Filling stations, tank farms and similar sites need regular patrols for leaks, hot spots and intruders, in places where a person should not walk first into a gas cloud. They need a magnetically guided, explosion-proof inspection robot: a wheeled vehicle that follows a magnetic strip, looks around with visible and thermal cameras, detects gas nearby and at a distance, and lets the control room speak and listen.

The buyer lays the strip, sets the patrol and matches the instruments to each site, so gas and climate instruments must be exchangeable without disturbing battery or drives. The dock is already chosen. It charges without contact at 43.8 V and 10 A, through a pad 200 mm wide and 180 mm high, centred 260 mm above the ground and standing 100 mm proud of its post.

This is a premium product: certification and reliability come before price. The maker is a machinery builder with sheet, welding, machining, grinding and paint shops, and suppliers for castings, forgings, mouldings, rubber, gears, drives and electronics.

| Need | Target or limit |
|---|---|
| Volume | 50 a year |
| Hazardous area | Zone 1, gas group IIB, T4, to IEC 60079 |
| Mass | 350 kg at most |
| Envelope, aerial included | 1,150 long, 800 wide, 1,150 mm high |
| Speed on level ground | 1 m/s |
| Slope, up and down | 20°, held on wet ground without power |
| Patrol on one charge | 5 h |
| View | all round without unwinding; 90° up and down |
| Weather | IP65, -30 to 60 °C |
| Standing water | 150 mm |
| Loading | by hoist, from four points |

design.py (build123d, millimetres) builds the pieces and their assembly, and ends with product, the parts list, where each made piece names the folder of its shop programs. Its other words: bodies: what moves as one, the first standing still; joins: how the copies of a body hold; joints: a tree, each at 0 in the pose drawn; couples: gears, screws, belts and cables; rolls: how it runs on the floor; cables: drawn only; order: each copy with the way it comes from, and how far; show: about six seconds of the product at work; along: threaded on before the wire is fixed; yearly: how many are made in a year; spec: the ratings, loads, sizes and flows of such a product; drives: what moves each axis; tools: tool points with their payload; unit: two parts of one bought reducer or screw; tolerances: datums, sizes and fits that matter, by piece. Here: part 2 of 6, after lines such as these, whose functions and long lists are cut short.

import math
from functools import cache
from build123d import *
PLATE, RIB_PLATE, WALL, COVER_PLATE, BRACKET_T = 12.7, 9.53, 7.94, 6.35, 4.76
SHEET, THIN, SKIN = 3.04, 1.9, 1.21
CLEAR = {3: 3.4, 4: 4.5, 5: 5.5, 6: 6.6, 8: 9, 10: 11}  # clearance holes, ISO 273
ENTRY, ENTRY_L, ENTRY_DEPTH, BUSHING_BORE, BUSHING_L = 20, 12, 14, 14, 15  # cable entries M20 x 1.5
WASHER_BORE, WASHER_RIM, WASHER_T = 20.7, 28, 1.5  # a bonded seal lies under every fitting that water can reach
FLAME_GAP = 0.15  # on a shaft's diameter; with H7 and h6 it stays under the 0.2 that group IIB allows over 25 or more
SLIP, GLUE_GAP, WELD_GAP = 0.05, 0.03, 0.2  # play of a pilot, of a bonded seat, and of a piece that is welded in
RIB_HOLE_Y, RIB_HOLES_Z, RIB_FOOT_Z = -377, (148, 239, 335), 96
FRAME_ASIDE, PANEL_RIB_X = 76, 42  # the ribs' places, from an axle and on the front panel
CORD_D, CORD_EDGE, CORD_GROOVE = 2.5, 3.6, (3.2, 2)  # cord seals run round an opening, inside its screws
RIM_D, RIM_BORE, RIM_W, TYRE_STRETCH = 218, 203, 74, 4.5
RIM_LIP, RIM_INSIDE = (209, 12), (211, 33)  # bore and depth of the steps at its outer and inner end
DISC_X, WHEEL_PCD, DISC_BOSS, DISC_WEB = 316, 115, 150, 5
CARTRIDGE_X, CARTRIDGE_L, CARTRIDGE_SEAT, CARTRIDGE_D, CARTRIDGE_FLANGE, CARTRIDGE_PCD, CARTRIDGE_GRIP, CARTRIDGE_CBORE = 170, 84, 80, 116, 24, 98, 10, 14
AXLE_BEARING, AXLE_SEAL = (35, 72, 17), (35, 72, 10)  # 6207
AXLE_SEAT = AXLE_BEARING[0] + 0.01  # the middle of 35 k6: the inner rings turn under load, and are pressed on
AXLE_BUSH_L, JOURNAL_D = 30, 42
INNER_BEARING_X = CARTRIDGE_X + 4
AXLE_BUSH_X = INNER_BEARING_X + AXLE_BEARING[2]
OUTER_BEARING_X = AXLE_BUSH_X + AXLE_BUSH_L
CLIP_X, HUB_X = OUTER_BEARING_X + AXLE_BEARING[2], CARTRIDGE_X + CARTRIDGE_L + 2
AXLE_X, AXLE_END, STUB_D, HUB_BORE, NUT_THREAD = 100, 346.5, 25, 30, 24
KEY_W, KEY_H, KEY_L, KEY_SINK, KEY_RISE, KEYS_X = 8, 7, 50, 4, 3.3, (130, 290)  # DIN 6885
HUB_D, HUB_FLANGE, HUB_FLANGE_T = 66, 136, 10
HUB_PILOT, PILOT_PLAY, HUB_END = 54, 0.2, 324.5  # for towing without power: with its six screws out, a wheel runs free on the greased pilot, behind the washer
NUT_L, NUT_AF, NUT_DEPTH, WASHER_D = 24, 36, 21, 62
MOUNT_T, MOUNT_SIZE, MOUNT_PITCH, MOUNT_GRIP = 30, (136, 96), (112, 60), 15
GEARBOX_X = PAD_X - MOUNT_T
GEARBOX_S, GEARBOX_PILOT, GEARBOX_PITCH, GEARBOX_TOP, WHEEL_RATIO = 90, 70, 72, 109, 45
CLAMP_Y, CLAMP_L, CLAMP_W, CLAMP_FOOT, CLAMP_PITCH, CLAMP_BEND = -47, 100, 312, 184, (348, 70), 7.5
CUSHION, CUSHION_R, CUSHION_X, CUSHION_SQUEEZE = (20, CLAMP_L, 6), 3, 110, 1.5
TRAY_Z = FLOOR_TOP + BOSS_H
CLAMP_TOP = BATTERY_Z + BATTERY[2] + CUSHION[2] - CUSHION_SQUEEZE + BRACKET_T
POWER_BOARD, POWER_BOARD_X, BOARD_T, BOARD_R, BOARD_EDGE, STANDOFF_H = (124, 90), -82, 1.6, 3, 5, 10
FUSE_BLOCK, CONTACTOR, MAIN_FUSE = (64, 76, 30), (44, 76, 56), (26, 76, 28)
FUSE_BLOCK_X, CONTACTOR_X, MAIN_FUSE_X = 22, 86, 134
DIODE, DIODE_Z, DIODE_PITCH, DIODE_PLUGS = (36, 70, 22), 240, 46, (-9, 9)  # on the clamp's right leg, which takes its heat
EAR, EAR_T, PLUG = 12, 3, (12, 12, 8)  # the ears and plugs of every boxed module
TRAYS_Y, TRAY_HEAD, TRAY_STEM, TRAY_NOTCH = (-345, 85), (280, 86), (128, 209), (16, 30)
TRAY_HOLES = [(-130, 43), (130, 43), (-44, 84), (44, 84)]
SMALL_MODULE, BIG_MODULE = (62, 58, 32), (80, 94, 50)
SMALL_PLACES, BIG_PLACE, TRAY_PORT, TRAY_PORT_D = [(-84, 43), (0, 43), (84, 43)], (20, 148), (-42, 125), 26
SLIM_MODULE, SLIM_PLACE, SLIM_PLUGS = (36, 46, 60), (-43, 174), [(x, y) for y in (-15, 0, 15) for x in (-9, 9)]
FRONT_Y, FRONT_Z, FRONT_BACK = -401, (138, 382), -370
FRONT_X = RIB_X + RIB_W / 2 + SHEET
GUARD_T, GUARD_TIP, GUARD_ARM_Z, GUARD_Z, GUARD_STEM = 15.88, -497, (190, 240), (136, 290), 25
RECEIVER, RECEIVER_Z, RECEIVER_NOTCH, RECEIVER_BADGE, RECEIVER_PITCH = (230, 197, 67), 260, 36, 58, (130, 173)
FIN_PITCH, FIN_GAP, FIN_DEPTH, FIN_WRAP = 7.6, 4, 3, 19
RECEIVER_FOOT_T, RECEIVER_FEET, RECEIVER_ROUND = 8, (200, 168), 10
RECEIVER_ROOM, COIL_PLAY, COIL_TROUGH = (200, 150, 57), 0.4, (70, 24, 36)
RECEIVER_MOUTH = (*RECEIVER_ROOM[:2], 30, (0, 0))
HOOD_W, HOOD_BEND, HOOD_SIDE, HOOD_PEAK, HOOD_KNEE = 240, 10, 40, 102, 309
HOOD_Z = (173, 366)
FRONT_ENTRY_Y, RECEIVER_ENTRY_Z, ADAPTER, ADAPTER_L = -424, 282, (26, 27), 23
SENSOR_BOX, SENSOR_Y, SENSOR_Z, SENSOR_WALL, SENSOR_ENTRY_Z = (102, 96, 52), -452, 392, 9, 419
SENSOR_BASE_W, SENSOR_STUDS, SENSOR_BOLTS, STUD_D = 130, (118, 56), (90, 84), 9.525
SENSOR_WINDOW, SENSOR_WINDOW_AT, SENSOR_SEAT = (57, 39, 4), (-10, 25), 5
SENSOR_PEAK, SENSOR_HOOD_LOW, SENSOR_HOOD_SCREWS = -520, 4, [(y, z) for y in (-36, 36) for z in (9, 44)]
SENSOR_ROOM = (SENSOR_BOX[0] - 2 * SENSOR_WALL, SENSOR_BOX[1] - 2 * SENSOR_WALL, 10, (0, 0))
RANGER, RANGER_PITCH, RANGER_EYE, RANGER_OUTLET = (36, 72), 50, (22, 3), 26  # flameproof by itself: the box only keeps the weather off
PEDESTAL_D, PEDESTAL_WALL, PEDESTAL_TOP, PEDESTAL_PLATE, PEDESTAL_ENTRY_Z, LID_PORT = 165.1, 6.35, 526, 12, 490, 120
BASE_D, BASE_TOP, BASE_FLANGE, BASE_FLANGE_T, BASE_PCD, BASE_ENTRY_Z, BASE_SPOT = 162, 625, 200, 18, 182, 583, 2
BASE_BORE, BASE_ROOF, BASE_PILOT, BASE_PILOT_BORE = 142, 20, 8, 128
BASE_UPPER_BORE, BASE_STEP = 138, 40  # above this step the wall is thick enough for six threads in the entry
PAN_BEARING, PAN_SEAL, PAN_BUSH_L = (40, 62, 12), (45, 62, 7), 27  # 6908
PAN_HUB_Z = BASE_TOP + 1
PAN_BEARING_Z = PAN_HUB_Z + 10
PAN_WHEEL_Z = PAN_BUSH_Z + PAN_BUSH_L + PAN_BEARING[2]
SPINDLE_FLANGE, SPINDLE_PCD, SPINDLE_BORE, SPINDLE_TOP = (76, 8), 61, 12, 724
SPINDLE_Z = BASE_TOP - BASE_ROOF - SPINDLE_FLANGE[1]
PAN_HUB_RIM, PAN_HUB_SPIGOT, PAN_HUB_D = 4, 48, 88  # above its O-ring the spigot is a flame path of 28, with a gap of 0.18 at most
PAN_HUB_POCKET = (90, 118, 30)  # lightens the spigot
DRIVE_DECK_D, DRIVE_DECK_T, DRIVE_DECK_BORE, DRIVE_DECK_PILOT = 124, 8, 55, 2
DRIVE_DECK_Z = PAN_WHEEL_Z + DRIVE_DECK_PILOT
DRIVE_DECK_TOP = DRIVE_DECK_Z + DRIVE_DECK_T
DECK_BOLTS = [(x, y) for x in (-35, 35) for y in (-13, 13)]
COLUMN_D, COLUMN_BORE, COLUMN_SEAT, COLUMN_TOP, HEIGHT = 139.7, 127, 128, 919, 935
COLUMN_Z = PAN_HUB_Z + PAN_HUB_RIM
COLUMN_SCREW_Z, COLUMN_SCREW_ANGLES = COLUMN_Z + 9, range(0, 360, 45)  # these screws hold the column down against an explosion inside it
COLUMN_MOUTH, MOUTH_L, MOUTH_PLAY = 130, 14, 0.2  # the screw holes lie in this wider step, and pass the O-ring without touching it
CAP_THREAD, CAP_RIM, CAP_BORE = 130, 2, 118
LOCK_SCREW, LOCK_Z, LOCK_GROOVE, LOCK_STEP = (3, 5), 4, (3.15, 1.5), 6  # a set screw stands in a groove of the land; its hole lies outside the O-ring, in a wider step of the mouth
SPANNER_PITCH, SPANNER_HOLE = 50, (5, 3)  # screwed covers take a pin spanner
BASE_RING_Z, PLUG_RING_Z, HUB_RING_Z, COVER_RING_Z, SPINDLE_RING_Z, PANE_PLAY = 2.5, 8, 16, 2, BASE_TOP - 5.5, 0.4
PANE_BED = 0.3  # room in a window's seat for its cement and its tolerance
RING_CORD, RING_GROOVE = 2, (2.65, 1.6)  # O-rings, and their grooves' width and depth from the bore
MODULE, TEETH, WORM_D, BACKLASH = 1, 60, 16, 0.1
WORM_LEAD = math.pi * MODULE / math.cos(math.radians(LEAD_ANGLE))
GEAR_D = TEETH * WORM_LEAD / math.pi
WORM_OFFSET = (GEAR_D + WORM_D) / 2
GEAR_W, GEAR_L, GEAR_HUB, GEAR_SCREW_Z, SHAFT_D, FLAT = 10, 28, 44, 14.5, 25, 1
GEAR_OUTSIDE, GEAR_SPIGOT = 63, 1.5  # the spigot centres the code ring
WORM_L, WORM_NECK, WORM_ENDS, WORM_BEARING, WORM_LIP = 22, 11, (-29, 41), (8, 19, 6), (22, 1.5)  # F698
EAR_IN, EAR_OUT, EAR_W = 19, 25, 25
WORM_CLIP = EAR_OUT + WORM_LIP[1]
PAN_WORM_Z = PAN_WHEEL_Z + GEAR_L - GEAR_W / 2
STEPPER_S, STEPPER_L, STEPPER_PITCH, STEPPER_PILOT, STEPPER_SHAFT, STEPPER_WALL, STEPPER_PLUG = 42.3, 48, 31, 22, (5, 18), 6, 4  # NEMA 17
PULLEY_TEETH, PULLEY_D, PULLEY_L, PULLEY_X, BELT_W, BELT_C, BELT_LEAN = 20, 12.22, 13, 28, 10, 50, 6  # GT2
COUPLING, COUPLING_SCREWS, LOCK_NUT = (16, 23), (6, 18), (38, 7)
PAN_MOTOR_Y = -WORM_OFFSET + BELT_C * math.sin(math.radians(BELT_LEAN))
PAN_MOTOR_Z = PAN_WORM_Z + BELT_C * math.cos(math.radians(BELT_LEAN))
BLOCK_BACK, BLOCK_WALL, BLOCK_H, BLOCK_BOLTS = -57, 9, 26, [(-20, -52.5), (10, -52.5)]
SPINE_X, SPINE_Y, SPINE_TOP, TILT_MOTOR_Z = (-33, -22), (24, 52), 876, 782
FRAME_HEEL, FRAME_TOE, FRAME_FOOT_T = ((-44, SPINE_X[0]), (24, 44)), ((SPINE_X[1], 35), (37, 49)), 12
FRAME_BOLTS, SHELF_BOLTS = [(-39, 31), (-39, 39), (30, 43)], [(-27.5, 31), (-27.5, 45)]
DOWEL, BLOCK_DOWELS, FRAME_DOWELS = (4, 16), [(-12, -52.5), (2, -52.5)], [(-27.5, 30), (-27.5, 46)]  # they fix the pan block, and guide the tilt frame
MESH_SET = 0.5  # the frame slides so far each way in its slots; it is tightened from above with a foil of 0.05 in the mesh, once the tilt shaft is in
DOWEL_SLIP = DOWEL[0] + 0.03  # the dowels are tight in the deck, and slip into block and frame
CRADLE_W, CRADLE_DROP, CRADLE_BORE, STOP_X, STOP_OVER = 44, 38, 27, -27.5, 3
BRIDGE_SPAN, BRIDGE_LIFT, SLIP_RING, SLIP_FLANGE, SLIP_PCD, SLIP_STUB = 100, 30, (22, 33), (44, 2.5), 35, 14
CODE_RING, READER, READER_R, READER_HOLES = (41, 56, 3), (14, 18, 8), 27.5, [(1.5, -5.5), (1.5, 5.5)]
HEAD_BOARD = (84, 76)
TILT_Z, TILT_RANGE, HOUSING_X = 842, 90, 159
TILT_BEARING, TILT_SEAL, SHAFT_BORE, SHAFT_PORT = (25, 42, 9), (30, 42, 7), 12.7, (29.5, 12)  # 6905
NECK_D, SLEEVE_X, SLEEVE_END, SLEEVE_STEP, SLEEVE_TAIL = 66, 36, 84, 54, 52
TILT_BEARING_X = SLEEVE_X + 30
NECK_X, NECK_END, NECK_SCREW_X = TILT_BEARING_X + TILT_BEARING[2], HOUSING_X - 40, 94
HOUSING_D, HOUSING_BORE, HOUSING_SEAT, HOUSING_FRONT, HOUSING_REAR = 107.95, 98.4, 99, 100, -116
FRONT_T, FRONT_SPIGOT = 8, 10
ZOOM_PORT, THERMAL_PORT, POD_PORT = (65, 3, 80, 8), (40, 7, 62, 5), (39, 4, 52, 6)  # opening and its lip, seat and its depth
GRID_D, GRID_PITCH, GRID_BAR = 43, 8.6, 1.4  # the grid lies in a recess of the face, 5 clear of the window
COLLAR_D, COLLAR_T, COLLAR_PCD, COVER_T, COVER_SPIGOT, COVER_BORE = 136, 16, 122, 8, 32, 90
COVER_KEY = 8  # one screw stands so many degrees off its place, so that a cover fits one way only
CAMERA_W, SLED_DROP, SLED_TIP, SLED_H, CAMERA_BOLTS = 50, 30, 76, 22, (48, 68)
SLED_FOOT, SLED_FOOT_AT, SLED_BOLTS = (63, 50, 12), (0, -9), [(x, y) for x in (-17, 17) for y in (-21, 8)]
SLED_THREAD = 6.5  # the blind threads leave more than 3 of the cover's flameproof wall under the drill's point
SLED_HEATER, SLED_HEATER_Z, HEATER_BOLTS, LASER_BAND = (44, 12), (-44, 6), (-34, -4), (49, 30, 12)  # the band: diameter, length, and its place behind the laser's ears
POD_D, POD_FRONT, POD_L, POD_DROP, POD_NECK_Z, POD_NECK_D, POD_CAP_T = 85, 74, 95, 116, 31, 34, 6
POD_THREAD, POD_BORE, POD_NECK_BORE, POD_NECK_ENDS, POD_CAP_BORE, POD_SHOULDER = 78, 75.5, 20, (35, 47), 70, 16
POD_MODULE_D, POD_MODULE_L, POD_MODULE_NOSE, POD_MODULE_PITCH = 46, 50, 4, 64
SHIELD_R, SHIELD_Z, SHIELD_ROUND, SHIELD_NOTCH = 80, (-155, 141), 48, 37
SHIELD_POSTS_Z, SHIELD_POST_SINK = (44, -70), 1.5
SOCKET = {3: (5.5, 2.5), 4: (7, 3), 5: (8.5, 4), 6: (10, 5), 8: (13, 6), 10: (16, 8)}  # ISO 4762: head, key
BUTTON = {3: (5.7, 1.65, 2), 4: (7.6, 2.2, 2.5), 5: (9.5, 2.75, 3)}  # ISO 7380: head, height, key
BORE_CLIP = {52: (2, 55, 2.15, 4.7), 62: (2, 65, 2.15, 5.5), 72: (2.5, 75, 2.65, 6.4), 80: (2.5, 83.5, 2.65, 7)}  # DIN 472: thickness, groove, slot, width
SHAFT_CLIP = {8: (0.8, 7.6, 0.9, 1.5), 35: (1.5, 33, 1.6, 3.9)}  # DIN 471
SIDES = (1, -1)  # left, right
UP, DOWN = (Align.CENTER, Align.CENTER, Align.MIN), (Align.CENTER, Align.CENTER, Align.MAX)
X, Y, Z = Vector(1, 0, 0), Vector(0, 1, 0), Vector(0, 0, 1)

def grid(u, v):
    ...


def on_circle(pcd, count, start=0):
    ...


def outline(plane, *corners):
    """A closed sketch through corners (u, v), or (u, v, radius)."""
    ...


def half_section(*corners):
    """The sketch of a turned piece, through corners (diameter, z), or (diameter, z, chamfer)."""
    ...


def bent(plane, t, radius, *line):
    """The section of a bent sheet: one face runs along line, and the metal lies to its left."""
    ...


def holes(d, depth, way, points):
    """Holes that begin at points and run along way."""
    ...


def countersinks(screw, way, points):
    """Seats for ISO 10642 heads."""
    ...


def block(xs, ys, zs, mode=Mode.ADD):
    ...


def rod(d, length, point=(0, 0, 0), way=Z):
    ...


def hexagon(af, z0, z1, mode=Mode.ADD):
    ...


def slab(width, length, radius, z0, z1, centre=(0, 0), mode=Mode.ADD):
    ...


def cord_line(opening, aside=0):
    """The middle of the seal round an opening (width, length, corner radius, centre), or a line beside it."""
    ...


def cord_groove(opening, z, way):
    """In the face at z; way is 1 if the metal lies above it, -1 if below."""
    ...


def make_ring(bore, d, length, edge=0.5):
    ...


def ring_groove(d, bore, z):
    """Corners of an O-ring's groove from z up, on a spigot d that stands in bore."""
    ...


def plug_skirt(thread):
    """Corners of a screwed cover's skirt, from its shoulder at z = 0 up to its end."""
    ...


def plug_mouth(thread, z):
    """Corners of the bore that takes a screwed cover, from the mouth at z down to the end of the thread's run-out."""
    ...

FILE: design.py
AXLE_STEPS = [x - AXLE_X for x in (INNER_BEARING_X - 6, AXLE_BUSH_X, OUTER_BEARING_X, HUB_X, HUB_END - 3, AXLE_END)]


def make_axle():
    stub, journal, outer, hub, thread, end = AXLE_STEPS
    collar, (_, groove, slot, _), clip = AXLE_BEARING[0], SHAFT_CLIP[AXLE_BEARING[0]], INNER_BEARING_X - AXLE_X
    with BuildPart() as axle:
        revolve(half_section((0, 0), (STUB_D - 0.02, 0, 1), (STUB_D - 0.02, stub), (collar, stub, 1), (collar, clip - slot), (groove, clip - slot), (groove, clip), (AXLE_SEAT, clip), (AXLE_SEAT, journal),
                             (JOURNAL_D, journal, 0.5), (JOURNAL_D, outer, 0.5), (AXLE_SEAT, outer), (AXLE_SEAT, hub, 0.7), (HUB_BORE - 0.02, hub), (HUB_BORE - 0.02, thread, 1),
                             (NUT_THREAD - 2.2, thread), (NUT_THREAD - 2.2, thread + 3), (NUT_THREAD, thread + 3), (NUT_THREAD, end, 1), (4.6, end), (0, end - 4)), Axis.Z)
        for x, d in zip(KEYS_X, (STUB_D, HUB_BORE)):
            with BuildSketch(Plane((0, d / 2 - KEY_SINK, x - AXLE_X), Z, Y)):
                SlotOverall(KEY_L, KEY_W)
            extrude(amount=KEY_H, mode=Mode.SUBTRACT)
        holes(10, 18, Z, [(0, 0)])  # a centre with a thread, DIN 332 D
    return axle.part


def make_hub():
    face, end = DISC_X - HUB_X, HUB_END - HUB_X
    with BuildPart() as hub:
        revolve(half_section((HUB_BORE, 0, 0.5), (HUB_D, 0, 1), (HUB_D, face - HUB_FLANGE_T), (HUB_FLANGE, face - HUB_FLANGE_T, 0.5),
                             (HUB_FLANGE, face, 0.5), (HUB_PILOT, face), (HUB_PILOT, end, 1), (HUB_BORE, end, 0.7)), Axis.Z)
        block((-KEY_W / 2, KEY_W / 2), (0, HUB_BORE / 2 + KEY_RISE), (0, end), Mode.SUBTRACT)
        holes(10, HUB_FLANGE_T, -Z, [(*p, face) for p in on_circle(WHEEL_PCD, 6)])
    return hub.part


def make_hub_washer():
    with BuildPart() as washer:
        rod(WASHER_D, SHEET)
        holes(NUT_THREAD + 1, SHEET, Z, [(0, 0)])
    return washer.part


def make_rim():
    (lip, lip_l), (inside, inside_l) = RIM_LIP, RIM_INSIDE
    with BuildPart() as rim:
        revolve(half_section((inside, 0, 1), (RIM_D, 0, 1.5), (RIM_D, RIM_W, 1.5), (lip, RIM_W, 1), (lip, RIM_W - lip_l), (RIM_BORE, RIM_W - lip_l, 1), (RIM_BORE, inside_l, 1), (inside, inside_l)), Axis.Z)
    return rim.part


def make_wheel_disc():
    with BuildPart() as disc:
        rod(RIM_BORE - WELD_GAP, DISC_WEB)
        rod(DISC_BOSS, WALL)
        holes(HUB_PILOT + PILOT_PLAY, WALL, Z, [(0, 0)])
        holes(CLEAR[10], WALL, Z, on_circle(WHEEL_PCD, 6))
    return disc.part


def make_gearbox_mount():  # centres the gearbox on the cartridge's end
    floor = CARTRIDGE_X - GEARBOX_X - 2
    with BuildPart() as mount:
        slab(*MOUNT_SIZE, 8, 0, MOUNT_T)
        revolve(half_section((0, 0), (GEARBOX_PILOT + 1, 0), (GEARBOX_PILOT, 0.5), (GEARBOX_PILOT, floor), (CARTRIDGE_SEAT, floor), (CARTRIDGE_SEAT, MOUNT_T - 1), (CARTRIDGE_SEAT + 2, MOUNT_T), (0, MOUNT_T)), Axis.Z, mode=Mode.SUBTRACT)
        holes(CLEAR[8], MOUNT_T, Z, grid(*MOUNT_PITCH))
        with Locations(*[(*p, MOUNT_T) for p in grid(GEARBOX_PITCH, GEARBOX_PITCH)]):
            CounterBoreHole(CLEAR[6] / 2, 5.5, MOUNT_T - MOUNT_GRIP)
    return mount.part


# ---- Carriers inside the tub


def ear_holes(size, centre=(0, 0)):
    return [(centre[0], centre[1] + s * (size[1] + EAR) / 2) for s in (-1, 1)]


def board_holes(size, centre=(0, 0)):
    return [(centre[0] + x, centre[1] + y) for x, y in grid(size[0] - 2 * BOARD_EDGE, size[1] - 2 * BOARD_EDGE)]


DIODE_HOLES = on_circle(DIODE_PITCH, 2)
DIODE_THREADS = [(-CLAMP_W / 2 - BRACKET_T, y, DIODE_Z - TRAY_Z) for y, _ in DIODE_HOLES]
CLAMP_THREADS = ear_holes(FUSE_BLOCK, (FUSE_BLOCK_X, 0)) + ear_holes(CONTACTOR, (CONTACTOR_X, 0)) + ear_holes(MAIN_FUSE, (MAIN_FUSE_X, 0))
TRAY_THREADS = [hole for place in SMALL_PLACES for hole in ear_holes(SMALL_MODULE, place)] + ear_holes(BIG_MODULE, BIG_PLACE) + ear_holes(SLIM_MODULE, SLIM_PLACE)


def make_battery_clamp():
    """A hat that holds the battery down and carries the power parts. The origin lies between its feet."""
    high, leg = CLAMP_TOP - TRAY_Z - BRACKET_T, CLAMP_W / 2
    with BuildPart() as clamp:
        extrude(bent(Plane.XZ, BRACKET_T, CLAMP_BEND, (-CLAMP_FOOT, 0), (-leg, 0), (-leg, high), (leg, high), (leg, 0), (CLAMP_FOOT, 0)), CLAMP_L / 2, both=True)
        holes(CLEAR[6], BRACKET_T, Z, grid(*CLAMP_PITCH))
        holes(4, BRACKET_T, Z, [(*p, high) for p in CLAMP_THREADS])
        holes(4, BRACKET_T, X, DIODE_THREADS)
        holes(3, BRACKET_T, Z, [(*p, high) for p in board_holes(POWER_BOARD, (POWER_BOARD_X, 0))])
    return clamp.part


def make_cushion():
    with BuildPart() as cushion:
        slab(CUSHION[0], CUSHION[1], CUSHION_R, 0, CUSHION[2])
    return cushion.part


def make_tray():
    half = [(TRAY_HEAD[0] / 2, 0, 6), (TRAY_HEAD[0] / 2, TRAY_HEAD[1], 6), (TRAY_STEM[0] / 2, TRAY_HEAD[1], 6), (TRAY_STEM[0] / 2, TRAY_STEM[1], 6)]
    with BuildPart() as tray:
        extrude(outline(Plane.XY, *half, *[(-x, y, r) for x, y, r in half[::-1]]), BRACKET_T)
        holes(CLEAR[6], BRACKET_T, Z, TRAY_HOLES)
        holes(4, BRACKET_T, Z, TRAY_THREADS)
        holes(TRAY_PORT_D, BRACKET_T, Z, [TRAY_PORT])  # a floor gland stands through it
        for side in SIDES:  # for the ribs on the front panel
            slab(TRAY_NOTCH[0], 2 * TRAY_NOTCH[1], 3, 0, BRACKET_T, (side * PANEL_RIB_X, 0), Mode.SUBTRACT)
    return tray.part


def make_board(size):
    with BuildPart() as board:
        slab(*size, BOARD_R, 0, BOARD_T)
        holes(3.2, BOARD_T, Z, board_holes(size))
    return board.part


# ---- Front: the origin of plate, hood and receiver is the middle of the plate's face, level with the receiver's centre


def make_front_plate():
    low, back = FRONT_Z[0] - RECEIVER_Z, FRONT_BACK - FRONT_Y
    with BuildPart() as plate:
        extrude(bent(Plane.XY.offset(low), SHEET, SHEET, (-FRONT_X, back), (-FRONT_X, 0), (FRONT_X, 0), (FRONT_X, back)), FRONT_Z[1] - FRONT_Z[0])
        holes(CLEAR[6], 2 * FRONT_X, X, [(-FRONT_X, RIB_HOLE_Y - FRONT_Y, z - RECEIVER_Z) for z in RIB_HOLES_Z])
        holes(CLEAR[6], SHEET, Y, [(x, 0, z) for x, z in grid(*RECEIVER_PITCH)])
        holes(5, SHEET, Y, [(x, 0, z) for x, z in grid(*RECEIVER_FEET)])
    return plate.part


def make_receiver_hood():
    low, top, half = HOOD_Z[0] - RECEIVER_Z, HOOD_Z[1] - RECEIVER_Z, HOOD_W / 2
    brow = top - HOOD_BEND - THIN
    with BuildPart() as hood:
        extrude(bent(Plane.XZ, THIN, HOOD_BEND, (half, low), (half, top), (-half, top), (-half, low)), HOOD_PEAK)
        extrude(outline(Plane.YZ, (0, low), (0, top), (-HOOD_PEAK, top), (-HOOD_PEAK, brow), (-HOOD_SIDE, HOOD_KNEE - RECEIVER_Z, 20), (-HOOD_SIDE, low, 10)), half, both=True, mode=Mode.INTERSECT)
        holes(ADAPTER[0] + 1, THIN, X, [(-half, FRONT_ENTRY_Y - FRONT_Y, RECEIVER_ENTRY_Z - RECEIVER_Z)])
    return hood.part


def fin_gaps(span):
    """Where the gaps between the ribs lie, across span."""
    count = int(span / FIN_PITCH)
    return [(k - (count - 1) / 2) * FIN_PITCH for k in range(count)]


def receiver_outline():
    """An oblong with a round bite out of each corner."""
    width, high, _ = RECEIVER
    with BuildSketch() as shape:
        Rectangle(width, high)
        with Locations(*grid(width + RECEIVER_NOTCH, high + RECEIVER_NOTCH)):
            Circle(math.hypot(1.5 * RECEIVER_NOTCH, RECEIVER_NOTCH / 2), mode=Mode.SUBTRACT)
        fillet(shape.vertices(), RECEIVER_ROUND)
    return shape.sketch


FACE_GAPS, SIDE_GAPS, EDGE_GAPS = fin_gaps(RECEIVER[1] - 6), fin_gaps(RECEIVER[1] - 2 * RECEIVER_NOTCH - 10), fin_gaps(RECEIVER[0] - 2 * RECEIVER_NOTCH - 12)


def badge_stop(y):
    """Where a gap ends at the round badge; 0 if it runs past."""
    return math.sqrt(max(((RECEIVER_BADGE + FIN_GAP) / 2) ** 2 - y * y, 0))


def fin_ends():
    """Where the gaps run back along the sides."""
    return [(s * RECEIVER[0] / 2, y) for s in (-1, 1) for y in SIDE_GAPS] + [(x, s * RECEIVER[1] / 2) for s in (-1, 1) for x in EDGE_GAPS]


def make_receiver_housing():
    """Plastic, so that the charging field passes; z points ahead."""
    width, high, deep = RECEIVER
    with BuildPart() as housing:
        extrude(receiver_outline(), deep)
        slab(width, high, RECEIVER_ROUND, 0, RECEIVER_FOOT_T)
        holes(CLEAR[5], RECEIVER_FOOT_T, Z, grid(*RECEIVER_FEET))
        with BuildSketch(Plane.XY.offset(deep)):
            for y in FACE_GAPS:
                with Locations(*[(s * (badge_stop(y) + width / 2), y) for s in (-1, 1)]):
                    SlotCenterToCenter(width, FIN_GAP)
        extrude(amount=-FIN_DEPTH, mode=Mode.SUBTRACT)
        holes(FIN_GAP, FIN_WRAP, -Z, [(*point, deep) for point in fin_ends()])
        slab(*RECEIVER_MOUTH[:3], 0, RECEIVER_ROOM[2], mode=Mode.SUBTRACT)
        cord_groove(RECEIVER_MOUTH, 0, 1)
        holes(6, 19, Z, grid(*RECEIVER_PITCH))
        holes(ENTRY, (width - RECEIVER_ROOM[0]) / 2, X, [(-width / 2, RECEIVER_ENTRY_Z - RECEIVER_Z, FRONT_Y - FRONT_ENTRY_Y)])
    return housing.part


def make_guard():
    """Its sketch has the robot's y and z, from the lower screw."""
    corners = [(FRONT_BACK, GUARD_Z[0], 2), (FRONT_BACK, GUARD_Z[1], 2), (FRONT_BACK - GUARD_STEM, GUARD_Z[1], 2), (FRONT_BACK - GUARD_STEM, GUARD_ARM_Z[1], 3),
               (GUARD_TIP, GUARD_ARM_Z[1], 3), (GUARD_TIP, GUARD_ARM_Z[0], 3), (FRONT_BACK - GUARD_STEM, GUARD_ARM_Z[0], 3), (FRONT_BACK - GUARD_STEM, GUARD_Z[0], 2)]
    with BuildPart() as guard:
        extrude(outline(Plane.XY, *[(y - RIB_HOLE_Y, z - RIB_HOLES_Z[0], r) for y, z, r in corners]), GUARD_T)
        holes(CLEAR[6], GUARD_T, Z, [(0, z - RIB_HOLES_Z[0]) for z in RIB_HOLES_Z[:2]])
    return guard.part


STUD_H = SENSOR_Z - RIB_PLATE - HOOD_Z[1]
RANGER_HOLES = [(SENSOR_WINDOW_AT[0] + x, y) for x, y in on_circle(RANGER_PITCH, 2)]


def make_stud(length, thread, depth):
    with BuildPart() as stud:
        revolve(half_section((0, 0), (STUD_D, 0), (STUD_D, length, 0.3), (0, length)), Axis.Z)
        holes(thread, depth, -Z, [(0, 0, length)])
    return stud.part


def make_sensor_base():
    """The origin of base, box and hood is the middle of the joint between base and box."""
    with BuildPart() as base:
        slab(SENSOR_BASE_W, SENSOR_BOX[1], 3, -RIB_PLATE, 0)
        holes(CLEAR[5], RIB_PLATE, -Z, grid(*SENSOR_STUDS))
        holes(CLEAR[4], RIB_PLATE, -Z, grid(*SENSOR_BOLTS))
        holes(4, 6.2, -Z, RANGER_HOLES)
    return base.part


def make_sensor_box():
    width, length, high = SENSOR_BOX
    (pane_w, pane_h, pane_t), (u, v) = SENSOR_WINDOW, SENSOR_WINDOW_AT
    front = Plane.XZ.offset(length / 2)
    with BuildPart() as box:
        slab(width, length, 2, 0, high)
        slab(*SENSOR_ROOM[:3], 0, high - 6, mode=Mode.SUBTRACT)
        cord_groove(SENSOR_ROOM, 0, 1)
        for inset, depth in ((0, pane_t), (2 * SENSOR_SEAT, SENSOR_WALL + 1)):
            with BuildSketch(front):
                with Locations((u, v)):
                    RectangleRounded(pane_w - inset, pane_h - inset, 3.5)  # round corners
            extrude(amount=-depth, mode=Mode.SUBTRACT)
        holes(4, 9, Z, [(x, y) for x, y in grid(*SENSOR_BOLTS)])
        holes(ENTRY, SENSOR_WALL + 10, X, [(-width / 2, FRONT_ENTRY_Y - SENSOR_Y, SENSOR_ENTRY_Z - SENSOR_Z)])
        for side in (-1, 1):
            holes(3, 5, X * -side, [(side * width / 2, y, z) for y, z in SENSOR_HOOD_SCREWS])
    return box.part


def make_sensor_hood():
    width, length, high = SENSOR_BOX
    half, top, peak = width / 2 + THIN, high + 1 + THIN, SENSOR_PEAK - SENSOR_Y
    with BuildPart() as hood:
        extrude(bent(Plane.XZ.offset(-length / 2), THIN, THIN, (half, SENSOR_HOOD_LOW), (half, top), (-half, top), (-half, SENSOR_HOOD_LOW)), length / 2 - peak)
        extrude(outline(Plane.YZ, (length / 2, 0), (length / 2, top), (peak, top), (peak, top - 3 * THIN), (-length / 2, 0)), half, both=True, mode=Mode.INTERSECT)
        holes(CLEAR[3], 2 * half, X, [(-half, y, z) for y, z in SENSOR_HOOD_SCREWS])
        holes(WASHER_RIM + 2, THIN, X, [(-half, FRONT_ENTRY_Y - SENSOR_Y, SENSOR_ENTRY_Z - SENSOR_Z)])
    return hood.part

# ---- Head: pan


def make_head_base():
    high, bore = BASE_TOP - PEDESTAL_TOP, PAN_SEAL[0]
    entry = (BASE_D / 2, 0, BASE_ENTRY_Z - PEDESTAL_TOP)
    with BuildPart() as base:
        revolve(half_section((BASE_BORE, 0, 1), (BASE_FLANGE, 0, 0.5), (BASE_FLANGE, BASE_FLANGE_T, 1.5), (BASE_D, BASE_FLANGE_T), (BASE_D, high, 2), (bore, high, 0.5),
                             (bore, high - BASE_ROOF, 1), (BASE_UPPER_BORE, high - BASE_ROOF), (BASE_UPPER_BORE, BASE_STEP, 0.5), (BASE_BORE, BASE_STEP)), Axis.Z)
        holes(CLEAR[8], BASE_FLANGE_T, Z, on_circle(BASE_PCD, 4, 45))
        holes(6, 9.5, Z, [(*p, high - BASE_ROOF) for p in on_circle(SPINDLE_PCD, 4, 45)])
        holes(WASHER_RIM + 2, BASE_SPOT, -X, [entry])
        holes(ENTRY, 15, -X, [entry])
    return base.part


def make_spindle():
    (flange, flange_t), land, seat, stem = SPINDLE_FLANGE, PAN_SEAL[0] - SLIP, PAN_BEARING[0], SHAFT_D - 0.02
    lower, wheel, top = (z - SPINDLE_Z for z in (PAN_BEARING_Z, PAN_WHEEL_Z - 1, SPINDLE_TOP))
    screw = PAN_WHEEL_Z + GEAR_L - GEAR_SCREW_Z - SPINDLE_Z
    with BuildPart() as spindle:
        revolve(half_section((SPINDLE_BORE, 0, 1), (flange, 0, 0.5), (flange, flange_t, 0.5), (land, flange_t), *ring_groove(land, PAN_SEAL[0], SPINDLE_RING_Z - SPINDLE_Z), (land, lower, 0.7), (seat, lower),
                             (seat, wheel, 1), (stem, wheel), (stem, top - 13), (SHAFT_D - 2.2, top - 13), (SHAFT_D - 2.2, top - 10), (stem, top - 10), (stem, top, 1), (SPINDLE_BORE, top, 0.5)), Axis.Z)
        holes(CLEAR[6], flange_t, Z, on_circle(SPINDLE_PCD, 4, 45))
        block((SHAFT_D / 2 - FLAT, SHAFT_D), (-10, 10), (screw - 5, screw + 5), Mode.SUBTRACT)
    return spindle.part


def column_screws(z):
    """Points on the column's skin, each with the way out."""
    ways = [X.rotate(Axis.Z, angle) for angle in COLUMN_SCREW_ANGLES]
    return [(way * COLUMN_D / 2 + Z * z, way) for way in ways]


def make_pan_hub():
    """Shuts the column from below, and holds the seal, both bearings and the flame bush."""
    bore, spigot, top = PAN_BEARING[1], COLUMN_SEAT - SLIP, DRIVE_DECK_Z - PAN_HUB_Z
    shoulder, end = PAN_BEARING_Z - PAN_HUB_Z, PAN_HUB_RIM + PAN_HUB_SPIGOT
    land, step = COLUMN_MOUTH - MOUTH_PLAY, PAN_HUB_RIM + MOUTH_L - 0.5
    with BuildPart() as hub:
        revolve(half_section((bore, 0, 0.7), (COLUMN_D, 0, 0.5), (COLUMN_D, PAN_HUB_RIM), (land, PAN_HUB_RIM), (land, step, 0.5), (spigot, step),
                             *ring_groove(spigot, COLUMN_SEAT, PAN_HUB_RIM + HUB_RING_Z), (spigot, end, 1), (PAN_HUB_D, end),
                             (PAN_HUB_D, top, 0.5), (bore, top, 1), (bore, shoulder), (bore - 6, shoulder), (bore - 6, PAN_SEAL[2] + 0.5), (bore, PAN_SEAL[2] + 0.5)), Axis.Z)
        with BuildSketch(Plane.XY.offset(end)):
            Circle(PAN_HUB_POCKET[1] / 2)
            Circle(PAN_HUB_POCKET[0] / 2, mode=Mode.SUBTRACT)
        extrude(amount=-PAN_HUB_POCKET[2], mode=Mode.SUBTRACT)
        holes(5, 10, -Z, [(*p, top) for p in DECK_BOLTS])
        for point, way in column_screws(COLUMN_SCREW_Z - PAN_HUB_Z):
            holes(6, 18, -way, [point])
    return hub.part


def make_drive_deck():  # retains the upper pan bearing and carries both drives
    pilot = PAN_BEARING[1] - SLIP
    with BuildPart() as deck:
        revolve(half_section((DRIVE_DECK_BORE, -DRIVE_DECK_PILOT), (pilot, -DRIVE_DECK_PILOT, 0.5), (pilot, 0), (DRIVE_DECK_D, 0, 0.5), (DRIVE_DECK_D, DRIVE_DECK_T, 0.5), (DRIVE_DECK_BORE, DRIVE_DECK_T, 0.5)), Axis.Z)
        holes(CLEAR[5], DRIVE_DECK_T, Z, DECK_BOLTS)
        countersinks(5, -Z, [(*p, DRIVE_DECK_T) for p in DECK_BOLTS])
        holes(4, DRIVE_DECK_T, Z, BLOCK_BOLTS)
        holes(4, DRIVE_DECK_T, Z, FRAME_BOLTS)
        holes(DOWEL[0], DRIVE_DECK_T, Z, BLOCK_DOWELS + FRAME_DOWELS)
        holes(3, DRIVE_DECK_T, Z, on_circle(BRIDGE_SPAN, 2))
    return deck.part


def make_column():
    high, seat = COLUMN_TOP - COLUMN_Z, PAN_HUB_SPIGOT + 2
    mouth = plug_mouth(CAP_THREAD, high)
    with BuildPart() as column:
        revolve(half_section((COLUMN_MOUTH, 0, 0.5), (COLUMN_D, 0), (COLUMN_D, high), *mouth, (COLUMN_BORE, mouth[-1][1]), (COLUMN_BORE, seat), (COLUMN_SEAT, seat),
                             (COLUMN_SEAT, MOUTH_L + 2), (COLUMN_MOUTH, MOUTH_L)), Axis.Z)
        holes(NECK_D + WELD_GAP, COLUMN_D + 2, X, [(-COLUMN_D / 2 - 1, 0, TILT_Z - COLUMN_Z)])
        for point, way in column_screws(COLUMN_SCREW_Z - COLUMN_Z):
            holes(CLEAR[6], 8, -way, [point])
            countersinks(6, -way, [point])
        holes(LOCK_SCREW[0], LOCK_SCREW[1], -Y, [(0, COLUMN_D / 2, high - LOCK_Z)])
    return column.part


def make_column_cap():
    """The origin is its shoulder; the skirt points to +z."""
    skirt, rise = plug_skirt(CAP_THREAD), HEIGHT - COLUMN_TOP
    with BuildPart() as cap:
        with BuildSketch(Plane.XZ) as dome:
            with BuildLine():
                ThreePointArc((-COLUMN_D / 2, -CAP_RIM), (0, -rise), (COLUMN_D / 2, -CAP_RIM))
                Polyline((COLUMN_D / 2, -CAP_RIM), (COLUMN_D / 2, 0), (-COLUMN_D / 2, 0), (-COLUMN_D / 2, -CAP_RIM))
            make_face()
            split(bisect_by=Plane.YZ)
        revolve(axis=Axis.Z)
        revolve(half_section(*skirt, (CAP_BORE, skirt[-1][1], 0.5), (CAP_BORE, 0)), Axis.Z)
        holes(SPANNER_HOLE[0], SPANNER_HOLE[1] + 2, Z, [(*p, -rise) for p in on_circle(SPANNER_PITCH, 2)])
    return cap.part


def worm_groove():
    """Half the width of the worm's groove at its root and at its crest."""
    slope = math.tan(math.radians(20))
    return WORM_LEAD / 4 - 1.25 * MODULE * slope, WORM_LEAD / 4 + MODULE * slope


def make_worm():  # single start, right hand
    journal, (_, groove, slot, _), (tail, nose) = WORM_BEARING[0], SHAFT_CLIP[WORM_BEARING[0]], WORM_ENDS
    crest, root, shoulder = WORM_D / 2 + MODULE, WORM_D / 2 - 1.25 * MODULE, WORM_CLIP - WORM_BEARING[2]
    narrow, wide = worm_groove()
    half = [(2 * crest, WORM_L / 2), (WORM_NECK, WORM_L / 2), (WORM_NECK, shoulder), (journal, shoulder), (journal, WORM_CLIP), (groove, WORM_CLIP), (groove, WORM_CLIP + slot), (journal, WORM_CLIP + slot)]
    flank = outline(Plane.XZ, (root, -narrow), (crest, -wide), (crest + 0.3, -wide), (crest + 0.3, wide), (crest, wide), (root, narrow))
    with BuildPart() as turn:
        with BuildLine() as helix:
            Helix(WORM_LEAD, WORM_LEAD, WORM_D / 2)
        sweep(flank, helix.wire(), is_frenet=True)
    with BuildPart() as worm:
        revolve(half_section((0, tail), (journal, tail, 0.4), *[(d, -z) for d, z in half[::-1]], *half, (journal, nose, 0.4), (0, nose)), Axis.Z, 360)
        for k in range(-4, 4):
            with Locations((0, 0, k * WORM_LEAD)):
                add(turn.part, mode=Mode.SUBTRACT)
        block((journal / 2 - 0.5, journal), (-journal, journal), (PULLEY_X, nose), Mode.SUBTRACT)
    return worm.part


def gear_teeth(z):
    """The teeth of a worm wheel at z from its middle plane; away from it they rise and thicken, and so wrap round the worm."""
    pitch, pressure = GEAR_D / 2, math.radians(20)
    base = pitch * math.cos(pressure)

    def flank(radius, side, k):
        roll, gap = math.acos(base / radius), WORM_OFFSET - radius
        half = (WORM_LEAD / 2 - BACKLASH) / GEAR_D + math.tan(pressure) - pressure - math.tan(roll) + roll + (math.hypot(gap, z) - gap) * math.tan(pressure) / pitch
        angle = 2 * math.pi * k / TEETH + math.atan2(z, gap) / TEETH + side * half
        return radius * math.cos(angle), radius * math.sin(angle)

    root, throat = (WORM_OFFSET - math.sqrt((WORM_D / 2 + depth * MODULE) ** 2 - z * z) for depth in (1.25, -1))
    tip = min(throat, GEAR_OUTSIDE / 2)
    radii = root, (root + tip) / 2, tip
    with BuildSketch(Plane.XY.offset(GEAR_W / 2 + z)) as teeth:
        with BuildLine():
            for k in range(TEETH):
                ThreePointArc(*[flank(r, -1, k) for r in radii])
                Line(flank(tip, -1, k), flank(tip, 1, k))
                ThreePointArc(*[flank(r, 1, k) for r in radii[::-1]])
                Line(flank(root, 1, k), flank(root, -1, k + 1))
        make_face()
    return teeth.sketch


def make_worm_wheel():  # throated: it finds its own place on the worm before its set screw is tightened
    spigot = CODE_RING[0] - GLUE_GAP
    with BuildPart() as wheel:
        loft([gear_teeth(GEAR_W * k / 4) for k in range(-2, 3)])
        revolve(half_section((0, GEAR_W), (GEAR_HUB, GEAR_W), (GEAR_HUB, GEAR_L, 0.5), (0, GEAR_L)), Axis.Z)
        rod(spigot, GEAR_SPIGOT, way=-Z)
        holes(SHAFT_D, GEAR_L + GEAR_SPIGOT, -Z, [(0, 0, GEAR_L)])
        holes(6, GEAR_HUB, X, [(0, 0, GEAR_SCREW_Z)])
    return wheel.part


def stepper_holes():
    return grid(STEPPER_PITCH, STEPPER_PITCH)


def make_pan_block():
    """Two ears for the worm, and a wall for the motor above it. The origin is the middle of the drive deck's top."""
    worm, motor, half = PAN_WORM_Z - DRIVE_DECK_TOP, PAN_MOTOR_Z - DRIVE_DECK_TOP, STEPPER_S / 2
    front = EAR_W / 2 - WORM_OFFSET
    with BuildPart() as frame:
        block((-EAR_OUT, EAR_OUT), (BLOCK_BACK, front), (0, BLOCK_H))
        block((-EAR_IN, EAR_IN), (BLOCK_BACK + BLOCK_WALL, front), (0, BLOCK_H), Mode.SUBTRACT)
        block((EAR_IN, EAR_OUT), (BLOCK_BACK, front), (BLOCK_H, motor))
        block((EAR_IN, EAR_OUT), (BLOCK_BACK, PAN_MOTOR_Y + half), (motor - half, motor + half))
        fillet(frame.edges().filter_by(Axis.Y).filter_by(lambda e: (e.center().X, e.center().Z) == (EAR_IN, BLOCK_H) and e.center().Y < BLOCK_BACK + BLOCK_WALL), 5)
        holes(WORM_BEARING[1] + GLUE_GAP, 2 * EAR_OUT, X, [(-EAR_OUT, -WORM_OFFSET, worm)])
        holes(STEPPER_PILOT + 1, STEPPER_WALL, X, [(EAR_IN, PAN_MOTOR_Y, motor)])  # play in pilot and holes sets the belt's tension
        holes(4, STEPPER_WALL, X, [(EAR_IN, PAN_MOTOR_Y + u, motor + v) for u, v in stepper_holes()])
        holes(CLEAR[4], BLOCK_H, Z, BLOCK_BOLTS)
        holes(DOWEL_SLIP, BLOCK_H, Z, BLOCK_DOWELS)
    return frame.part


def make_bridge():  # carries the slip ring and the pan encoder's reader over the spindle
    with BuildPart() as bridge:
        with BuildSketch():
            SlotCenterToCenter(BRIDGE_SPAN, 20)
            Circle(SLIP_FLANGE[0] / 2 + 1)
        extrude(amount=SHEET)
        fillet(bridge.edges().filter_by(Axis.Z).filter_by(lambda e: abs(e.center().X) < SLIP_FLANGE[0] / 2 and abs(e.center().Y) > 5), 5)
        holes(SPINDLE_BORE + 3, SHEET, Z, [(0, 0)])
        holes(3, SHEET, Z, on_circle(SLIP_PCD, 3, 30))
        holes(CLEAR[3], SHEET, Z, on_circle(BRIDGE_SPAN, 2) + [(READER_R + u, v) for u, v in READER_HOLES])
    return bridge.part


# ---- Head: tilt

READER_X = -GEAR_W / 2 - CODE_RING[2] - 1 - READER[2]
FORK_GAP = STEPPER_PILOT + 0.4
STOP_TOP = SHAFT_D / 2 - FLAT + 5  # the stop screw's head, from the tilt axis
HORN_DROP = SOCKET[5][0] / 2 + STOP_TOP * math.sin(math.radians(STOP_OVER))
FRAME_SLOTS = ((CLEAR[4], FRAME_FOOT_T, FRAME_BOLTS), (DOWEL_SLIP, DOWEL[1] - DRIVE_DECK_T + 1, FRAME_DOWELS))  # width, depth, places


def make_tilt_frame():
    """A spine on heel and toe, with a fork for the motor, two ears for the worm, and a cradle whose horns are the hard stops. The origin is as the pan block's."""
    axis, shelf, top = (z - DRIVE_DECK_TOP for z in (TILT_Z, TILT_MOTOR_Z, SPINE_TOP))
    (back, face), (near, far), half = SPINE_X, SPINE_Y, STEPPER_S / 2
    horn, low = axis - HORN_DROP, axis - CRADLE_DROP
    with BuildPart() as frame:
        extrude(outline(Plane.YZ.offset(back), (near, 0), (far, 0), (far, top), (near, top), (near, horn, 3.5), (-CRADLE_W / 2, horn), (-CRADLE_W / 2, low, 6), (near, low, 6)), face - back)
        holes(CRADLE_BORE, face - back, X, [(back, 0, axis)])
        for foot in (FRAME_HEEL, FRAME_TOE):
            block(*foot, (0, FRAME_FOOT_T))
        block((face, half), (WORM_OFFSET - half, WORM_OFFSET + half - 1), (shelf, shelf + STEPPER_WALL))
        for side in (-1, 1):
            block((face, EAR_W / 2), (WORM_OFFSET - EAR_W / 2, WORM_OFFSET + EAR_W / 2), (axis + side * EAR_IN, axis + side * EAR_OUT))
        block((face, READER_X), (-READER[1] / 2, READER[1] / 2), (axis - READER_R - READER[0] / 2, axis - READER_R + READER[0] / 2))
        holes(WORM_BEARING[1] + GLUE_GAP, 2 * EAR_OUT, Z, [(0, WORM_OFFSET, axis - EAR_OUT)])
        block((-FORK_GAP / 2, half), (WORM_OFFSET - FORK_GAP / 2, WORM_OFFSET + FORK_GAP / 2), (shelf, shelf + STEPPER_WALL), Mode.SUBTRACT)
        holes(CLEAR[3], STEPPER_WALL, Z, [(u, WORM_OFFSET + v, shelf) for u, v in stepper_holes()])
        holes(CLEAR[3], READER_X - back, X, [(back, v, axis - READER_R - u) for u, v in READER_HOLES])
        for width, depth, points in FRAME_SLOTS:
            with BuildSketch():
                with Locations(*points):
                    SlotCenterToCenter(2 * MESH_SET, width, rotation=90)
            extrude(amount=depth, mode=Mode.SUBTRACT)
        holes(4, 9, -Z, [(*p, top) for p in SHELF_BOLTS])
    return frame.part


def make_board_shelf():
    x, y = HEAD_BOARD[0] / 2, HEAD_BOARD[1] / 2
    with BuildPart() as shelf:
        extrude(outline(Plane.XY, (-x, -y, 4), (x, -y, 4), (x, y, 4), (SPINE_X[1] + 2, y, 3), (SPINE_X[1] + 2, SPINE_Y[1], 3), (SPINE_X[0] - 1, SPINE_Y[1], 4), (SPINE_X[0] - 1, y, 3), (-x, y, 4)), SHEET)
        holes(CLEAR[4], SHEET, Z, SHELF_BOLTS)
        holes(3, SHEET, Z, board_holes(HEAD_BOARD))
    return shelf.part


SLEEVE_BORE = SHAFT_D - 0.02 + FLAME_GAP


def make_tilt_sleeve():
    """Flame path, bearing seat and seal seat, from inside the column outward."""
    step, end, seat = (x - SLEEVE_X for x in (SLEEVE_STEP, SLEEVE_END, TILT_BEARING_X))
    flame, bore = SLEEVE_BORE, TILT_BEARING[1]
    with BuildPart() as sleeve:
        revolve(half_section((flame, 0, 0.5), (SLEEVE_TAIL, 0, 1), (SLEEVE_TAIL, step), (NECK_D, step, 0.5), (NECK_D, end, 0.5), (bore, end, 0.7), (bore, seat), (bore - 5, seat), (bore - 5, seat - 2), (flame, seat - 2, 0.5)), Axis.Z)
    return sleeve.part


SHAFT_FLATS = (-NECK_SCREW_X, STOP_X, GEAR_SCREW_Z - GEAR_W / 2, NECK_SCREW_X)


def make_tilt_shaft():
    """Hollow for the cables; its flats face +y."""
    with BuildPart() as shaft:
        revolve(half_section((SHAFT_BORE, -NECK_END, 1), (SHAFT_D - 0.02, -NECK_END, 1), (SHAFT_D - 0.02, NECK_END, 1), (SHAFT_BORE, NECK_END, 1)), Axis.Z)
        for z in SHAFT_FLATS:
            block((-10, 10), (SHAFT_D / 2 - FLAT, SHAFT_D), (z - 5.5, z + 5.5), Mode.SUBTRACT)
        holes(5, SHAFT_D, Y, [(0, 0, STOP_X)])
        holes(SHAFT_PORT[1], SHAFT_D, -X, [(0, 0, SHAFT_PORT[0])])
    return shaft.part


def make_neck():
    """Its nose bears on the tilt bearing and runs in the seal."""
    nose, end = SLEEVE_END + 1 - NECK_X, NECK_END - NECK_X
    with BuildPart() as neck:
        revolve(half_section((SHAFT_D, 0, 0.4), (TILT_SEAL[0], 0, 0.7), (TILT_SEAL[0], nose), (NECK_D, nose, 0.5), (NECK_D, end, 1), (SHAFT_D, end, 0.5)), Axis.Z)
        holes(8, NECK_D, Y, [(0, 0, NECK_SCREW_X - NECK_X)])
    return neck.part


def make_housing(side):
    """side is 1 on the left."""
    front, seat = HOUSING_FRONT - FRONT_T, HOUSING_REAR + COVER_SPIGOT + 2
    with BuildPart() as housing:
        revolve(half_section((HOUSING_SEAT, HOUSING_REAR, 1), (HOUSING_D, HOUSING_REAR), (HOUSING_D, front), (HOUSING_BORE, front), (HOUSING_BORE, seat), (HOUSING_SEAT, seat)), Axis.Z)
        holes(NECK_D + WELD_GAP, HOUSING_D, -X, [(0, 0, 0)])
        holes(POD_NECK_D + WELD_GAP, HOUSING_D, -Y, [(0, 0, POD_NECK_Z)])
        holes(STUD_D + WELD_GAP, 5, Y, [(0, HOUSING_D / 2 - SHIELD_POST_SINK, z) for z in SHIELD_POSTS_Z])
        if side < 0:
            mirror(about=Plane.YZ, mode=Mode.REPLACE)
    return housing.part


def window_seat(port, recess=0):
    """Corners of a window's opening, seat and circlip groove, from the outer face at z = 0 down; recess is the diameter that takes a grid."""
    opening, lip, seat, depth = port
    _, groove, slot, _ = BORE_CLIP[seat]
    clip = -lip - depth - PANE_BED
    mouth = [(recess, 0), (recess, -THIN), (opening, -THIN)] if recess else [(opening, 0, 0.5)]
    return *mouth, (opening, -lip), (seat, -lip), (seat, clip), (groove, clip), (groove, clip - slot), (seat, clip - slot)


def make_housing_front(port, recess=0):
    """The origin is its outer face."""
    spigot, back = HOUSING_BORE - 2 * WELD_GAP, -FRONT_T - FRONT_SPIGOT
    with BuildPart() as front:
        revolve(half_section(*window_seat(port, recess), (port[2], back, 0.7), (spigot, back, 1), (spigot, -FRONT_T), (HOUSING_D, -FRONT_T), (HOUSING_D, 0, 0.5)), Axis.Z)
    return front.part


def make_window_grid():
    """Guards the germanium window."""
    with BuildPart() as guard:
        with BuildSketch() as cells:
            with Locations(*[(u * GRID_PITCH, v * GRID_PITCH) for u in range(-2, 3) for v in range(-2, 3) if abs(u * v) < 4]):
                Rectangle(GRID_PITCH - GRID_BAR, GRID_PITCH - GRID_BAR)
            Circle(THERMAL_PORT[0] / 2, mode=Mode.INTERSECT)
            fillet(cells.vertices(), 0.5)
        rod(GRID_D - WELD_GAP, THIN)
        extrude(cells.sketch, THIN, mode=Mode.SUBTRACT)
    return guard.part


COVER_BOLTS = on_circle(COLLAR_PCD, 1, COVER_KEY) + on_circle(COLLAR_PCD, 6)[1:]


def make_collar():
    with BuildPart() as collar:
        add(make_ring(HOUSING_D + WELD_GAP, COLLAR_D, COLLAR_T))
        holes(6, 9.5, Z, COVER_BOLTS)
    return collar.part


COVER_FLOOR = 4  # how far the cover's inner face stands inside the housing


def make_housing_cover():
    """The origin is its shoulder."""
    spigot = HOUSING_SEAT - SLIP
    with BuildPart() as cover:
        revolve(half_section((0, -COVER_T), (COLLAR_D, -COVER_T, 1), (COLLAR_D, 0, 0.5), (spigot, 0), *ring_groove(spigot, HOUSING_SEAT, COVER_RING_Z), (spigot, COVER_SPIGOT, 1),
                             (COVER_BORE, COVER_SPIGOT, 0.5), (COVER_BORE, COVER_FLOOR), (0, COVER_FLOOR)), Axis.Z)
        holes(CLEAR[6], COVER_T, -Z, COVER_BOLTS)
        holes(4, SLED_THREAD, -Z, [(*p, COVER_FLOOR) for p in SLED_BOLTS])
    return cover.part


SLED_Z = HOUSING_REAR + COVER_FLOOR + BRACKET_T


def make_sled():
    """A channel, in the housing's axes."""
    half, low = CAMERA_W / 2 + 0.5 + SHEET, -SLED_DROP - SHEET
    with BuildPart() as sled:
        extrude(bent(Plane.XY.offset(SLED_Z), SHEET, SHEET, (-half, low + SLED_H), (-half, low), (half, low), (half, low + SLED_H)), SLED_TIP - SLED_Z)
        holes(CLEAR[4], SHEET, Y, [(0, low, z) for z in CAMERA_BOLTS + HEATER_BOLTS])
    return sled.part


def make_sled_foot():
    with BuildPart() as foot:
        slab(*SLED_FOOT, 0, BRACKET_T, SLED_FOOT_AT)
        holes(CLEAR[4], BRACKET_T, Z, SLED_BOLTS)
    return foot.part


def make_pod():
    """The origin is its front face."""
    mouth = [(d, -POD_L - z, *rest) for d, z, *rest in plug_mouth(POD_THREAD, 0)]
    with BuildPart() as pod:
        revolve(half_section(*window_seat(POD_PORT), (POD_PORT[2], -POD_SHOULDER, 0.7), (POD_BORE, -POD_SHOULDER), (POD_BORE, mouth[-1][1]), *mouth[::-1], (POD_D, -POD_L), (POD_D, 0, 0.5)), Axis.Z)
        holes(POD_NECK_D + WELD_GAP, POD_D, Y, [(0, 0, POD_NECK_Z - POD_FRONT)])
        holes(4, 8.5, Z, [(*p, -POD_SHOULDER) for p in on_circle(POD_MODULE_PITCH, 2)])
        holes(LOCK_SCREW[0], LOCK_SCREW[1], Y, [(0, -POD_D / 2, LOCK_Z - POD_L)])
    return pod.part


POD_NECK_L = POD_DROP - sum(POD_NECK_ENDS)


def make_pod_neck():
    return make_ring(POD_NECK_BORE, POD_NECK_D, POD_NECK_L)


def make_pod_cap():
    """The origin is its shoulder."""
    skirt = plug_skirt(POD_THREAD)
    with BuildPart() as cap:
        revolve(half_section((0, -POD_CAP_T), (POD_D, -POD_CAP_T, 1), (POD_D, 0), *skirt, (POD_CAP_BORE, skirt[-1][1], 0.5), (POD_CAP_BORE, 0), (0, 0)), Axis.Z)
        holes(*SPANNER_HOLE, Z, [(*p, -POD_CAP_T) for p in on_circle(SPANNER_PITCH, 2)])
    return cap.part


SHIELD_POST_L = math.sqrt((SHIELD_R - SKIN) ** 2 - (STUD_D / 2) ** 2) - HOUSING_D / 2 + SHIELD_POST_SINK


def make_shield(side):
    """A half tube with rounded front corners and a notch for the neck, in the housing's axes."""
    rear, front = SHIELD_Z
    rise = SHIELD_R * math.sin(SHIELD_ROUND / SHIELD_R)
    with BuildPart() as form:
        with Locations((0, 0, rear)):
            Cylinder(SHIELD_R, front - rear, rotation=(0, 0, -90), align=UP)
        extrude(outline(Plane.YZ, (0, rear), (SHIELD_R + 1, rear), (SHIELD_R + 1, front), (0, front, rise)), SHIELD_R + 1, both=True, mode=Mode.INTERSECT)
        holes(2 * SHIELD_NOTCH, SHIELD_R + 1, X * -side, [(0, 0, 0)])
    with BuildPart() as shield:
        thicken(form.faces().filter_by(GeomType.CYLINDER).sort_by(SortBy.AREA)[-1], -SKIN)
        holes(CLEAR[4], SHIELD_R + 1, Y, [(0, 0, z) for z in SHIELD_POSTS_Z])
    return shield.part


# ---- Standard parts


def screw_shank(d, length):
    return (0, -length), (d, -length, min(0.6, 0.12 * d))


def make_cap_screw(d, length):  # ISO 4762
    head, key = SOCKET[d]
    with BuildPart() as screw:
        revolve(half_section(*screw_shank(d, length), (d, 0), (head, 0), (head, d, 0.09 * d), (0, d)), Axis.Z)
        hexagon(key, 0.45 * d, d, Mode.SUBTRACT)
    return screw.part


def make_button_screw(d, length):  # ISO 7380
    head, high, key = BUTTON[d]
    with BuildPart() as screw:
        revolve(half_section(*screw_shank(d, length), (d, 0), (head, 0), (head, 0.15 * high), (0.9 * head, 0.4 * high), (0.7 * head, 0.75 * high), (1.25 * key, high), (0, high)), Axis.Z)
        hexagon(key, 0.35 * high, high, Mode.SUBTRACT)
    return screw.part


def make_countersunk_screw(d, length):  # ISO 10642
    with BuildPart() as screw:
        revolve(half_section(*screw_shank(d, length), (d, -0.62 * d), (2.24 * d, 0), (0, 0)), Axis.Z)
        hexagon(SOCKET[d][1] - 1, -0.44 * d, 0, Mode.SUBTRACT)
    return screw.part


def make_set_screw(d, length):  # ISO 4026
    with BuildPart() as screw:
        revolve(half_section(*screw_shank(d, length), (d, 0), (0, 0)), Axis.Z)
        hexagon(d / 2, -0.39 * length, 0, Mode.SUBTRACT)
    return screw.part


def make_standoff(length):
    with BuildPart() as standoff:
        hexagon(5.5, 0, length)
        rod(3, 6, way=-Z)
        holes(3, 6, -Z, [(0, 0, length)])
    return standoff.part


def make_dowel():  # ISO 2338
    d, length = DOWEL
    with BuildPart() as dowel:
        revolve(half_section((0, 0), (d, 0, 0.4), (d, length, 0.4), (0, length)), Axis.Z)
    return dowel.part


def make_inner_ring(bearing):
    bore, d, width = bearing
    return make_ring(bore, bore + 0.32 * (d - bore), width, 0.3)


def make_outer_ring(bearing, lip=None):
    """With its balls and shields; lip is the flange of a flanged bearing."""
    bore, d, width = bearing
    inside, land = bore + 0.32 * (d - bore) + 0.1, bore + 0.68 * (d - bore)
    rim = [(d, width - lip[1]), (lip[0], width - lip[1]), (lip[0], width)] if lip else [(d, width, 0.3)]
    with BuildPart() as ring:
        revolve(half_section((inside, 0.3), (land, 0.3), (land, 0), (d, 0, 0.3), *rim, (land, width), (land, width - 0.3), (inside, width - 0.3)), Axis.Z)
    return ring.part


def make_shaft_seal(size):
    """DIN 3760 AS; the dust lip is at z = 0."""
    bore, d, width = size
    with BuildPart() as seal:
        revolve(half_section((bore + 3, 0), (d, 0, 0.6), (d, width, 0.6), (d - 4, width), (d - 4, 2.2), (bore + 5, 2.2), (bore + 5, width - 0.5), (bore + 3, width - 0.5),
                             (bore, 0.72 * width), (bore + 3, 2.2), (bore, 0.8), (bore, 0.3)), Axis.Z)
    return seal.part


def make_bore_circlip(bore):  # DIN 472
    thick, groove, _, width = BORE_CLIP[bore]
    with BuildPart() as clip:
        with BuildSketch():
            Circle(groove / 2)
            with Locations((0, -0.1 * width)):
                Circle(groove / 2 - 0.9 * width, mode=Mode.SUBTRACT)
            Rectangle(1.5 * width, groove, align=(Align.CENTER, Align.MAX), mode=Mode.SUBTRACT)
            with Locations(*[(s * 1.25 * width, -math.sqrt((groove / 2 - 0.45 * width) ** 2 - (1.25 * width) ** 2)) for s in SIDES]):
                Circle(0.2 * width, mode=Mode.SUBTRACT)
        extrude(amount=thick)
    return clip.part


def make_shaft_circlip(shaft):  # DIN 471
    thick, groove, _, width = SHAFT_CLIP[shaft]
    with BuildPart() as clip:
        with BuildSketch():
            with Locations((0, 0.1 * width)):
                Circle(groove / 2 + 0.9 * width)
            Circle(groove / 2, mode=Mode.SUBTRACT)
            Rectangle(1.2 * width, groove, align=(Align.CENTER, Align.MAX), mode=Mode.SUBTRACT)
        extrude(amount=thick)
    return clip.part


def make_key():  # DIN 6885 A
    with BuildPart() as key:
        with BuildSketch(Plane((0, 0, 0), Z, Y)):
            SlotOverall(KEY_L, KEY_W)
        extrude(amount=KEY_H)
    return key.part


def make_lock_nut():  # DIN 981 KM5
    with BuildPart() as nut:
        add(make_ring(SHAFT_D, *LOCK_NUT))
        with PolarLocations(LOCK_NUT[0] / 2, 4):
            Box(4, 5, LOCK_NUT[1], align=UP, mode=Mode.SUBTRACT)
    return nut.part


def make_cap_nut():
    corners = NUT_AF / math.cos(math.radians(30))
    with BuildPart() as nut:
        hexagon(NUT_AF, 0, NUT_L)
        revolve(half_section((0, 0), (corners + 1, 0, 3), (corners + 1, NUT_L, 3.5), (0, NUT_L)), Axis.Z, mode=Mode.INTERSECT)
        holes(NUT_THREAD, NUT_DEPTH, Z, [(0, 0)])
    return nut.part


def ring_size(bore):
    """The O-ring for a spigot that stands in bore."""
    return bore - 2 * RING_CORD


def make_o_ring(bore):
    """As it lies in its groove, squeezed by a fifth between root and bore."""
    with BuildPart() as ring:
        Torus((bore - RING_GROOVE[1]) / 2, RING_CORD / 2)
    return ring.part


def make_cord_seal(opening):
    """It stands on z = 0, the floor of its groove."""
    path = cord_line(opening).wire().moved(Pos(0, 0, CORD_D / 2))
    with BuildPart() as seal:
        with BuildSketch(Plane(path @ 0, z_dir=path % 0)):
            Circle(CORD_D / 2)
        sweep(path=path)
    return seal.part


def make_disc(d, thick):
    with BuildPart() as disc:
        rod(d, thick)
    return disc.part
